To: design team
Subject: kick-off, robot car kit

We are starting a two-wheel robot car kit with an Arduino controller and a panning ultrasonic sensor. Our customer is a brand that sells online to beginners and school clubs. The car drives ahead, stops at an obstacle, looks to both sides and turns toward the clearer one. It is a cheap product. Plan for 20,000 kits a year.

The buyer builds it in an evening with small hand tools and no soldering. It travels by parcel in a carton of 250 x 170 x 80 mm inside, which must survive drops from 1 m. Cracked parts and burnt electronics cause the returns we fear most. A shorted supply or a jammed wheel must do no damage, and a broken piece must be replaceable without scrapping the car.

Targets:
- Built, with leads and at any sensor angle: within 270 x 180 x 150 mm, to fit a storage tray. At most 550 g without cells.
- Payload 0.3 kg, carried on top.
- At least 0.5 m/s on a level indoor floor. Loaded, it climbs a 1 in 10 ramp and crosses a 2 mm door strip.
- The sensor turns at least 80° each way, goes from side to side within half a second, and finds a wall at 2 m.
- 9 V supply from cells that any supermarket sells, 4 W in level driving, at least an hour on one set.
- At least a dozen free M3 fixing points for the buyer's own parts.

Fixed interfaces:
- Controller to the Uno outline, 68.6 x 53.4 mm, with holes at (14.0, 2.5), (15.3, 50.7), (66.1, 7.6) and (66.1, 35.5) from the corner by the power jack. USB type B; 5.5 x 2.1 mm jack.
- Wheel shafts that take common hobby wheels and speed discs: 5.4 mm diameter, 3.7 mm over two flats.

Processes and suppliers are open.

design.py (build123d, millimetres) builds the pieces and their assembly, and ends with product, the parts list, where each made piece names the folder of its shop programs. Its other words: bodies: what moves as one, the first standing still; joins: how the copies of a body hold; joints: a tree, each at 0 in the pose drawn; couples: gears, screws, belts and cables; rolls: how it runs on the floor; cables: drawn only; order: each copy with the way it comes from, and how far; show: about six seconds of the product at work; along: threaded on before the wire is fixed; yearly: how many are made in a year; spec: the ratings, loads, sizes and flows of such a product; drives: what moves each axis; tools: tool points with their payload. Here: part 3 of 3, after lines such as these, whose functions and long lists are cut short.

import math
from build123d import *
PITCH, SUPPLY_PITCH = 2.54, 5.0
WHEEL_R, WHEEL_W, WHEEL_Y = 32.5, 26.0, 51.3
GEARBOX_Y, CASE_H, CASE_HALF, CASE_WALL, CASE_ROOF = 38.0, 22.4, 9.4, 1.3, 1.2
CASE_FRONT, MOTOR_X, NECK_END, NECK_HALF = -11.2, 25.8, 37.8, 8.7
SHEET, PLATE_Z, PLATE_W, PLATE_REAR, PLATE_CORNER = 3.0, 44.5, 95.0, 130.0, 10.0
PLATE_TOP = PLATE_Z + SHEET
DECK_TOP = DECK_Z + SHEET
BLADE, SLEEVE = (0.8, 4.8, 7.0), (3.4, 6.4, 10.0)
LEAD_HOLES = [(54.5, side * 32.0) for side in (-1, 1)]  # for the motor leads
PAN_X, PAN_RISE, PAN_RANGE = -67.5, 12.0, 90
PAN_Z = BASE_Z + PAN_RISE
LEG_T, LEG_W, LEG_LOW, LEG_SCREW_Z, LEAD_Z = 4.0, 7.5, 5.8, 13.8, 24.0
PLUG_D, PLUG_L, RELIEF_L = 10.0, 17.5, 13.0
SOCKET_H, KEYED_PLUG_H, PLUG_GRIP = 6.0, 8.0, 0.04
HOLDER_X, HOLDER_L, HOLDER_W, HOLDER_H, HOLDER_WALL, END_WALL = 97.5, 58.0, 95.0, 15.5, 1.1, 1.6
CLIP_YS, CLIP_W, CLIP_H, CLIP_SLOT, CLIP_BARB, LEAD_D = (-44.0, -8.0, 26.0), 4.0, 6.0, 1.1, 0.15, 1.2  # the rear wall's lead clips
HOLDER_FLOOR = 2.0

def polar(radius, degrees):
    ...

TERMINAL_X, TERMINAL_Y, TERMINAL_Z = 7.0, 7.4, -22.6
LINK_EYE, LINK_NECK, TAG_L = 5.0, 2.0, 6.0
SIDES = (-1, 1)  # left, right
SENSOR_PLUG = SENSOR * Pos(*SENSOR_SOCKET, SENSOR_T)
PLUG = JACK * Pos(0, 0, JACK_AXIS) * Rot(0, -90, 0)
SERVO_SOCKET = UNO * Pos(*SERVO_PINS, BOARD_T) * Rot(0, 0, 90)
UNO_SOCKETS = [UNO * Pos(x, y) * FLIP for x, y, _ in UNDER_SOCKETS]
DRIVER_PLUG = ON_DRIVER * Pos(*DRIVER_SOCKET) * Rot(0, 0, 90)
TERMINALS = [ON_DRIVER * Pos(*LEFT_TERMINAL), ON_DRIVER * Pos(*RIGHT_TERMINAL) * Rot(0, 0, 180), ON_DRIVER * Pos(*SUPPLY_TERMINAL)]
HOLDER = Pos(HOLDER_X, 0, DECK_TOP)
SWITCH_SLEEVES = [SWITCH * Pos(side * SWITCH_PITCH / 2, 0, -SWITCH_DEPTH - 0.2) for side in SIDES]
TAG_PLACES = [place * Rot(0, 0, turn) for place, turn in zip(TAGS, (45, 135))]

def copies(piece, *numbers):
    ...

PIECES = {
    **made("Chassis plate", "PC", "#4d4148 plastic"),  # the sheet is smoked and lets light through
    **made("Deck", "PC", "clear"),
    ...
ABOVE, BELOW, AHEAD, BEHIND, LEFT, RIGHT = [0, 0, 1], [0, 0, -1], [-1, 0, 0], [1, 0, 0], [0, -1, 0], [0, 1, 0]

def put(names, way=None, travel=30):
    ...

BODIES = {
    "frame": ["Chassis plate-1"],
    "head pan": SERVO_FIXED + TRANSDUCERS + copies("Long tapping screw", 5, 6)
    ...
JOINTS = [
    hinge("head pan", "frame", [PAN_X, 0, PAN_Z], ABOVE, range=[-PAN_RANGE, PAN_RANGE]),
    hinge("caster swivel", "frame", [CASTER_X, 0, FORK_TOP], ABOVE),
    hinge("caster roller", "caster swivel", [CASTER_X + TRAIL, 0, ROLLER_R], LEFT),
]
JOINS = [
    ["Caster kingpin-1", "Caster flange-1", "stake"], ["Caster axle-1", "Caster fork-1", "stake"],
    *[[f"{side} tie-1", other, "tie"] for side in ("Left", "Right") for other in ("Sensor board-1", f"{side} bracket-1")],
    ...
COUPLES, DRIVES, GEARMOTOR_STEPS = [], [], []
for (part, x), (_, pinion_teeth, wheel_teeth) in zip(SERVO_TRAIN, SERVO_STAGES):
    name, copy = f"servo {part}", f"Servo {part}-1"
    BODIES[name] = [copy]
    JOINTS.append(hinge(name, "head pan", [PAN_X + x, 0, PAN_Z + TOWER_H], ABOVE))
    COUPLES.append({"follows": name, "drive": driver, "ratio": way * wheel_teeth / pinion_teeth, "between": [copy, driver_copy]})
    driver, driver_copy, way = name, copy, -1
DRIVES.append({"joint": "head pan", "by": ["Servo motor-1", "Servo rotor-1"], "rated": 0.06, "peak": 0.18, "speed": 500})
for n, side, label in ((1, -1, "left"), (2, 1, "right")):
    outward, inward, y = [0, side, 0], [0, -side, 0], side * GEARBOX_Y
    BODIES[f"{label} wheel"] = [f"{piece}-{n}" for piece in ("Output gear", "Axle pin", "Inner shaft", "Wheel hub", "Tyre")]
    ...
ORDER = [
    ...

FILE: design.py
    # The driver is wired while the deck lies beside the chassis; its leads are long enough for that
    put("Signal plug-1", ABOVE), put("@deck", ABOVE, 50), put(copies("Screw", 13, 14, 15), BELOW), put("Sensor plug-1", BEHIND, 10),
    put("@left wheel", LEFT), put("@right wheel", RIGHT), put("Servo plug-1", ABOVE), put("Power plug-1", LEFT),
]


def cable(diameter, colour, points, first, last, on_head=0):
    """A lead through these points, which leaves along first and arrives along last; its first points may ride on the head."""
    points = [Vector(p) for p in points]
    ways = [Vector(first), *((c - b).normalized() + (b - a).normalized() for a, b, c in zip(points, points[1:], points[2:])), Vector(last)]
    return {"d": diameter, "finish": f"{colour} plastic",
            "through": [["head pan" if k < on_head else "frame", list(p), list(w.normalized())] for k, (p, w) in enumerate(zip(points, ways))]}


def spot(place, *offset):
    return (place * Pos(*offset)).position


RED_WIRE, BLACK_WIRE, GREY_WIRE, SENSOR_CORE = "#e0202c", "#1a1a1a", "#45454a", 0.7
COIL_AT, COIL_R, COIL_Z, COIL_PITCH, COIL_TURNS = (-36.5, 5.0), 3.2, 93.0, 7.2, 4


def servo_lead(core, colour):
    """One core of the flat lead: from the servo's amplifier, round a curl, up the coil and over the deck."""
    start = [(PAN_X + 3, core, PAN_Z + LEAD_Z - 0.1), (PAN_X + 12, core, PAN_Z + LEAD_Z + 0.3)]
    curl = [(x, y + core, z) for x, y, z in ((-44, -1, 94), (-36, -2.5, 91.5), (-30.5, -2.5, 85.5), (-33.5, -1, 81), (-38.5, 1, 83), (-39.6, 3, 88))]
    coil = [(COIL_AT[0] + x, COIL_AT[1] + y, COIL_Z + core + COIL_PITCH * k / 4) for k in range(4 * COIL_TURNS) for x, y in [polar(COIL_R, 150 - 90 * k)]]
    arch = [(x + core * 0.7, y + core * 0.5, z - core * 0.3) for x, y, z in ((-37.5, 6.5, 125), (-27, 8.5, 128), (-9.5, 11, 130), (15, 15, 132), (30, 17.5, 126))]
    end = [spot(SERVO_SOCKET, -core * 2 * share, 0, KEYED_PLUG_H + rise) for share, rise in ((0.6, 6), (1, 0))]
    return cable(1, colour, start + curl + coil + arch + end, BEHIND, BELOW, on_head=4)


def motor_leads(n):
    """From the brush tags, round the motor's end, up through the plate, to the driver's terminal."""
    side, (x, y) = SIDES[n], LEAD_HOLES[n]
    leads = []
    for pole, colour in ((1, RED_WIRE), (-1, BLACK_WIRE)):
        tag = Vector(MOTOR_X - TERMINAL_Z, side * (GEARBOX_Y - TERMINAL_Y - 1.2), WHEEL_R + pole * TERMINAL_X)
        mouth, lane = spot(TERMINALS[n], pole * PITCH / 2, -1, 3), x + pole * 0.7
        under = [(tag.X + 1, side * 23.5, tag.Z - 1.5 * pole), (x + 0.5, side * 19.5, WHEEL_R + 2.5 * pole), (lane + 6, side * 23, WHEEL_R - 0.5 + pole),
                 (lane + 3.5, side * 29.5, WHEEL_R + 3), (lane, y, PLATE_Z - 1)]
        over = [(lane, y, PLATE_TOP + 2), (lane + (mouth.X - lane) / 3, y - side * 3, mouth.Z - 0.3), (mouth.X, mouth.Y + side * 4, mouth.Z), mouth]
        leads.append(cable(1.1, colour, [tag, *under, *over], (0, -side, 0), (0, -side, 0)))
    return leads


def sensor_lead(shift, colour):
    """One core of the sensor's flat lead: along the servo, down in a fold that the pan draws out, over the plate and up to the controller."""
    on_head = [spot(SENSOR_PLUG, 0, 0, 5), (-72, 11.5, 83), (-58, 10.5, 82.5), (-49, 10.5, 80.5)]
    fold = [(-40, 14, 73), (-40, 19, 63), (-47, 23, 57), (-47, 25, 50.5)]
    lying = [(x, y, PLATE_TOP + SENSOR_CORE) for x, y in ((-34, 24), (-12, 13), (12, 12.5))]
    way = on_head + fold + lying + [(24, 14.5, 54), (29.5, 12.5, 70), spot(UNO_SOCKETS[1], 0, 0, KEYED_PLUG_H)]
    return cable(SENSOR_CORE, colour, [Vector(point) + (0, shift, 0) for point in way], BEHIND, ABOVE, on_head=len(on_head))


def clipped(clips, layer):
    """A lead's way through these clips of the holder, from right to left; layer 0 lies at the bottom."""
    return [spot(HOLDER, (HOLDER_L + LEAD_D) / 2, y + end * CLIP_W / 2, HOLDER_FLOOR + (layer + 0.5) * LEAD_D) for y in clips[::-1] for end in (1, -1)]


PLUG_END = spot(PLUG, 0, 0, PLUG_L + RELIEF_L)
PLUS_TAG, MINUS_TAG = (spot(place, TAG_L - 0.5, 0, -LEAD_D / 2) for place in TAG_PLACES)
SUPPLY_PLUS, SUPPLY_MINUS = (spot(TERMINALS[2], pole * SUPPLY_PITCH / 2, -1, 3) for pole in SIDES)

# Supply rails
#   9 V: six AA cells in the holder (not supplied), with a 1.75 A PTC between the middle two against a short; 0.7 A running, 2.5 A with both wheels stalled.
#        Red and black run through the holder's clips to the barrel plug, red by way of the switch, and on from it to the driver's supply terminal.
#   5 V: the controller's AP63205 step-down converter, 2 A at most, for the processor, the servo (0.65 A stalled) and the sensor. The driver's 78M05 feeds its own logic.
# Each wheel motor (5 ohms): a bridge of four MOSFETs (5.8 A, 0.1 ohm), by a red and a black lead from its terminal. It takes 1.4 A stalled and 2.7 A reversed at speed;
#   a PTC in its lead holds 0.5 A and trips from 1 A, so a jammed wheel is cut off within seconds. By the five-core lead D6 and D5 pulse the speed, and D7 and D4 set the direction.
# Servo: pulses from D10, 5 V and ground by its own flat lead. Ultrasonic sensor: 5 V, trigger D3, echo D2 and ground by the four-core lead.
# There is no encoder or brake: the program opens the bridges and the gearing's drag stops the car, and the switch cuts the supply to both boards.
CABLES = [
    cable(LEAD_D, RED_WIRE, [PLUS_TAG, *clipped(CLIP_YS[:1], 1), (130.5, -53, 98), (132, -61, 98), (124, -69, 88), (110, -66, 74), (98, -59, 61), spot(SWITCH_SLEEVES[1], 0, 0, -SLEEVE[2])], LEFT, ABOVE),
    cable(LEAD_D, RED_WIRE, [spot(SWITCH_SLEEVES[0], 0, 0, -SLEEVE[2]), (78.5, -59, 61), (73, -67, 74), (71, -75, 91), (66.5, -80.5, 100.5), PLUG_END + (1.5, -4.5, 0), PLUG_END + (0.7, 0, 0.6)], BELOW, RIGHT),
    cable(LEAD_D, BLACK_WIRE, [MINUS_TAG, *clipped(CLIP_YS, 0), (129, -53, 96.2), (125, -61.5, 96.3), (97, -71.5, 96.3), (70, -82.5, 96.8), PLUG_END + (2.5, -4.5, -1.5), PLUG_END + (0.7, 0, -0.6)], LEFT, RIGHT),
    cable(1.4, RED_WIRE, [PLUG_END + (-0.7, 0, 0.7), (58.5, -81, 97), (58, -78.5, 88), (60, -72.5, 79.5), (62, -63.5, 72), (66, -49, 66), (SUPPLY_PLUS.X, -31, 56), SUPPLY_PLUS], LEFT, RIGHT),
    cable(1.4, BLACK_WIRE, [PLUG_END + (-0.7, 0, -0.7), (59.5, -79.5, 96), (61, -73, 87.5), (64, -63.5, 80), (68, -49, 72), (SUPPLY_MINUS.X, -32, 57.5), SUPPLY_MINUS], LEFT, RIGHT),
    *[servo_lead(core, colour) for core, colour in ((-1, "#f59a1e"), (0, "#ee2f3a"), (1, "#a8503c"))],
    *motor_leads(0), *motor_leads(1),
    # The driver's and the sensor's signal leads run between the plates to sockets under the controller
    cable(2.4, GREY_WIRE, [spot(UNO_SOCKETS[0], 0, 0, KEYED_PLUG_H), (35, 2, 74), (48, 14, 70), (75, 26, 68), (98, 24, 69), (103, 12, 70), (88, 7, 71), spot(DRIVER_PLUG, 0, 0, KEYED_PLUG_H)], BELOW, BELOW),
    *[sensor_lead((k - 1.5) * SENSOR_CORE, colour) for k, colour in enumerate((BLACK_WIRE, GREY_WIRE, GREY_WIRE, GREY_WIRE))],
]

product = {
    "name": "Two-wheel Arduino robot car kit with panning ultrasonic sensor",
    "yearly": 20000,
    "pieces": PIECES,
    "bodies": BODIES,
    "joins": JOINS,
    "joints": JOINTS,
    "couples": COUPLES,
    "drives": DRIVES,
    "rolls": {"along": AHEAD, "wheels": [["left wheel", "Tyre-1"], ["right wheel", "Tyre-2"], ["caster roller", "Caster roller-1"]]},
    "tools": [{"on": "Deck-1", "at": [5, 0, DECK_TOP], "payload_kg": 0.3}],
    "cables": CABLES,
    "order": ORDER,
    "show": [
        {"move": {"roll": 200}, "seconds": 1.6},
        {"move": {"head pan": 80}, "seconds": 0.7},
        {"move": {"head pan": -80}, "seconds": 1.1},
        {"move": {"head pan": 0}, "seconds": 0.6},
        {"move": {"roll": 60, "caster swivel": 180}, "seconds": 1.2},
        {"move": {"roll": 260, "caster swivel": 360, "head pan": 30}, "seconds": 1.4},
    ],
    "spec": {"grams": 470, "size": [240, 160, 110], "volts": 9, "watts": 4},
}
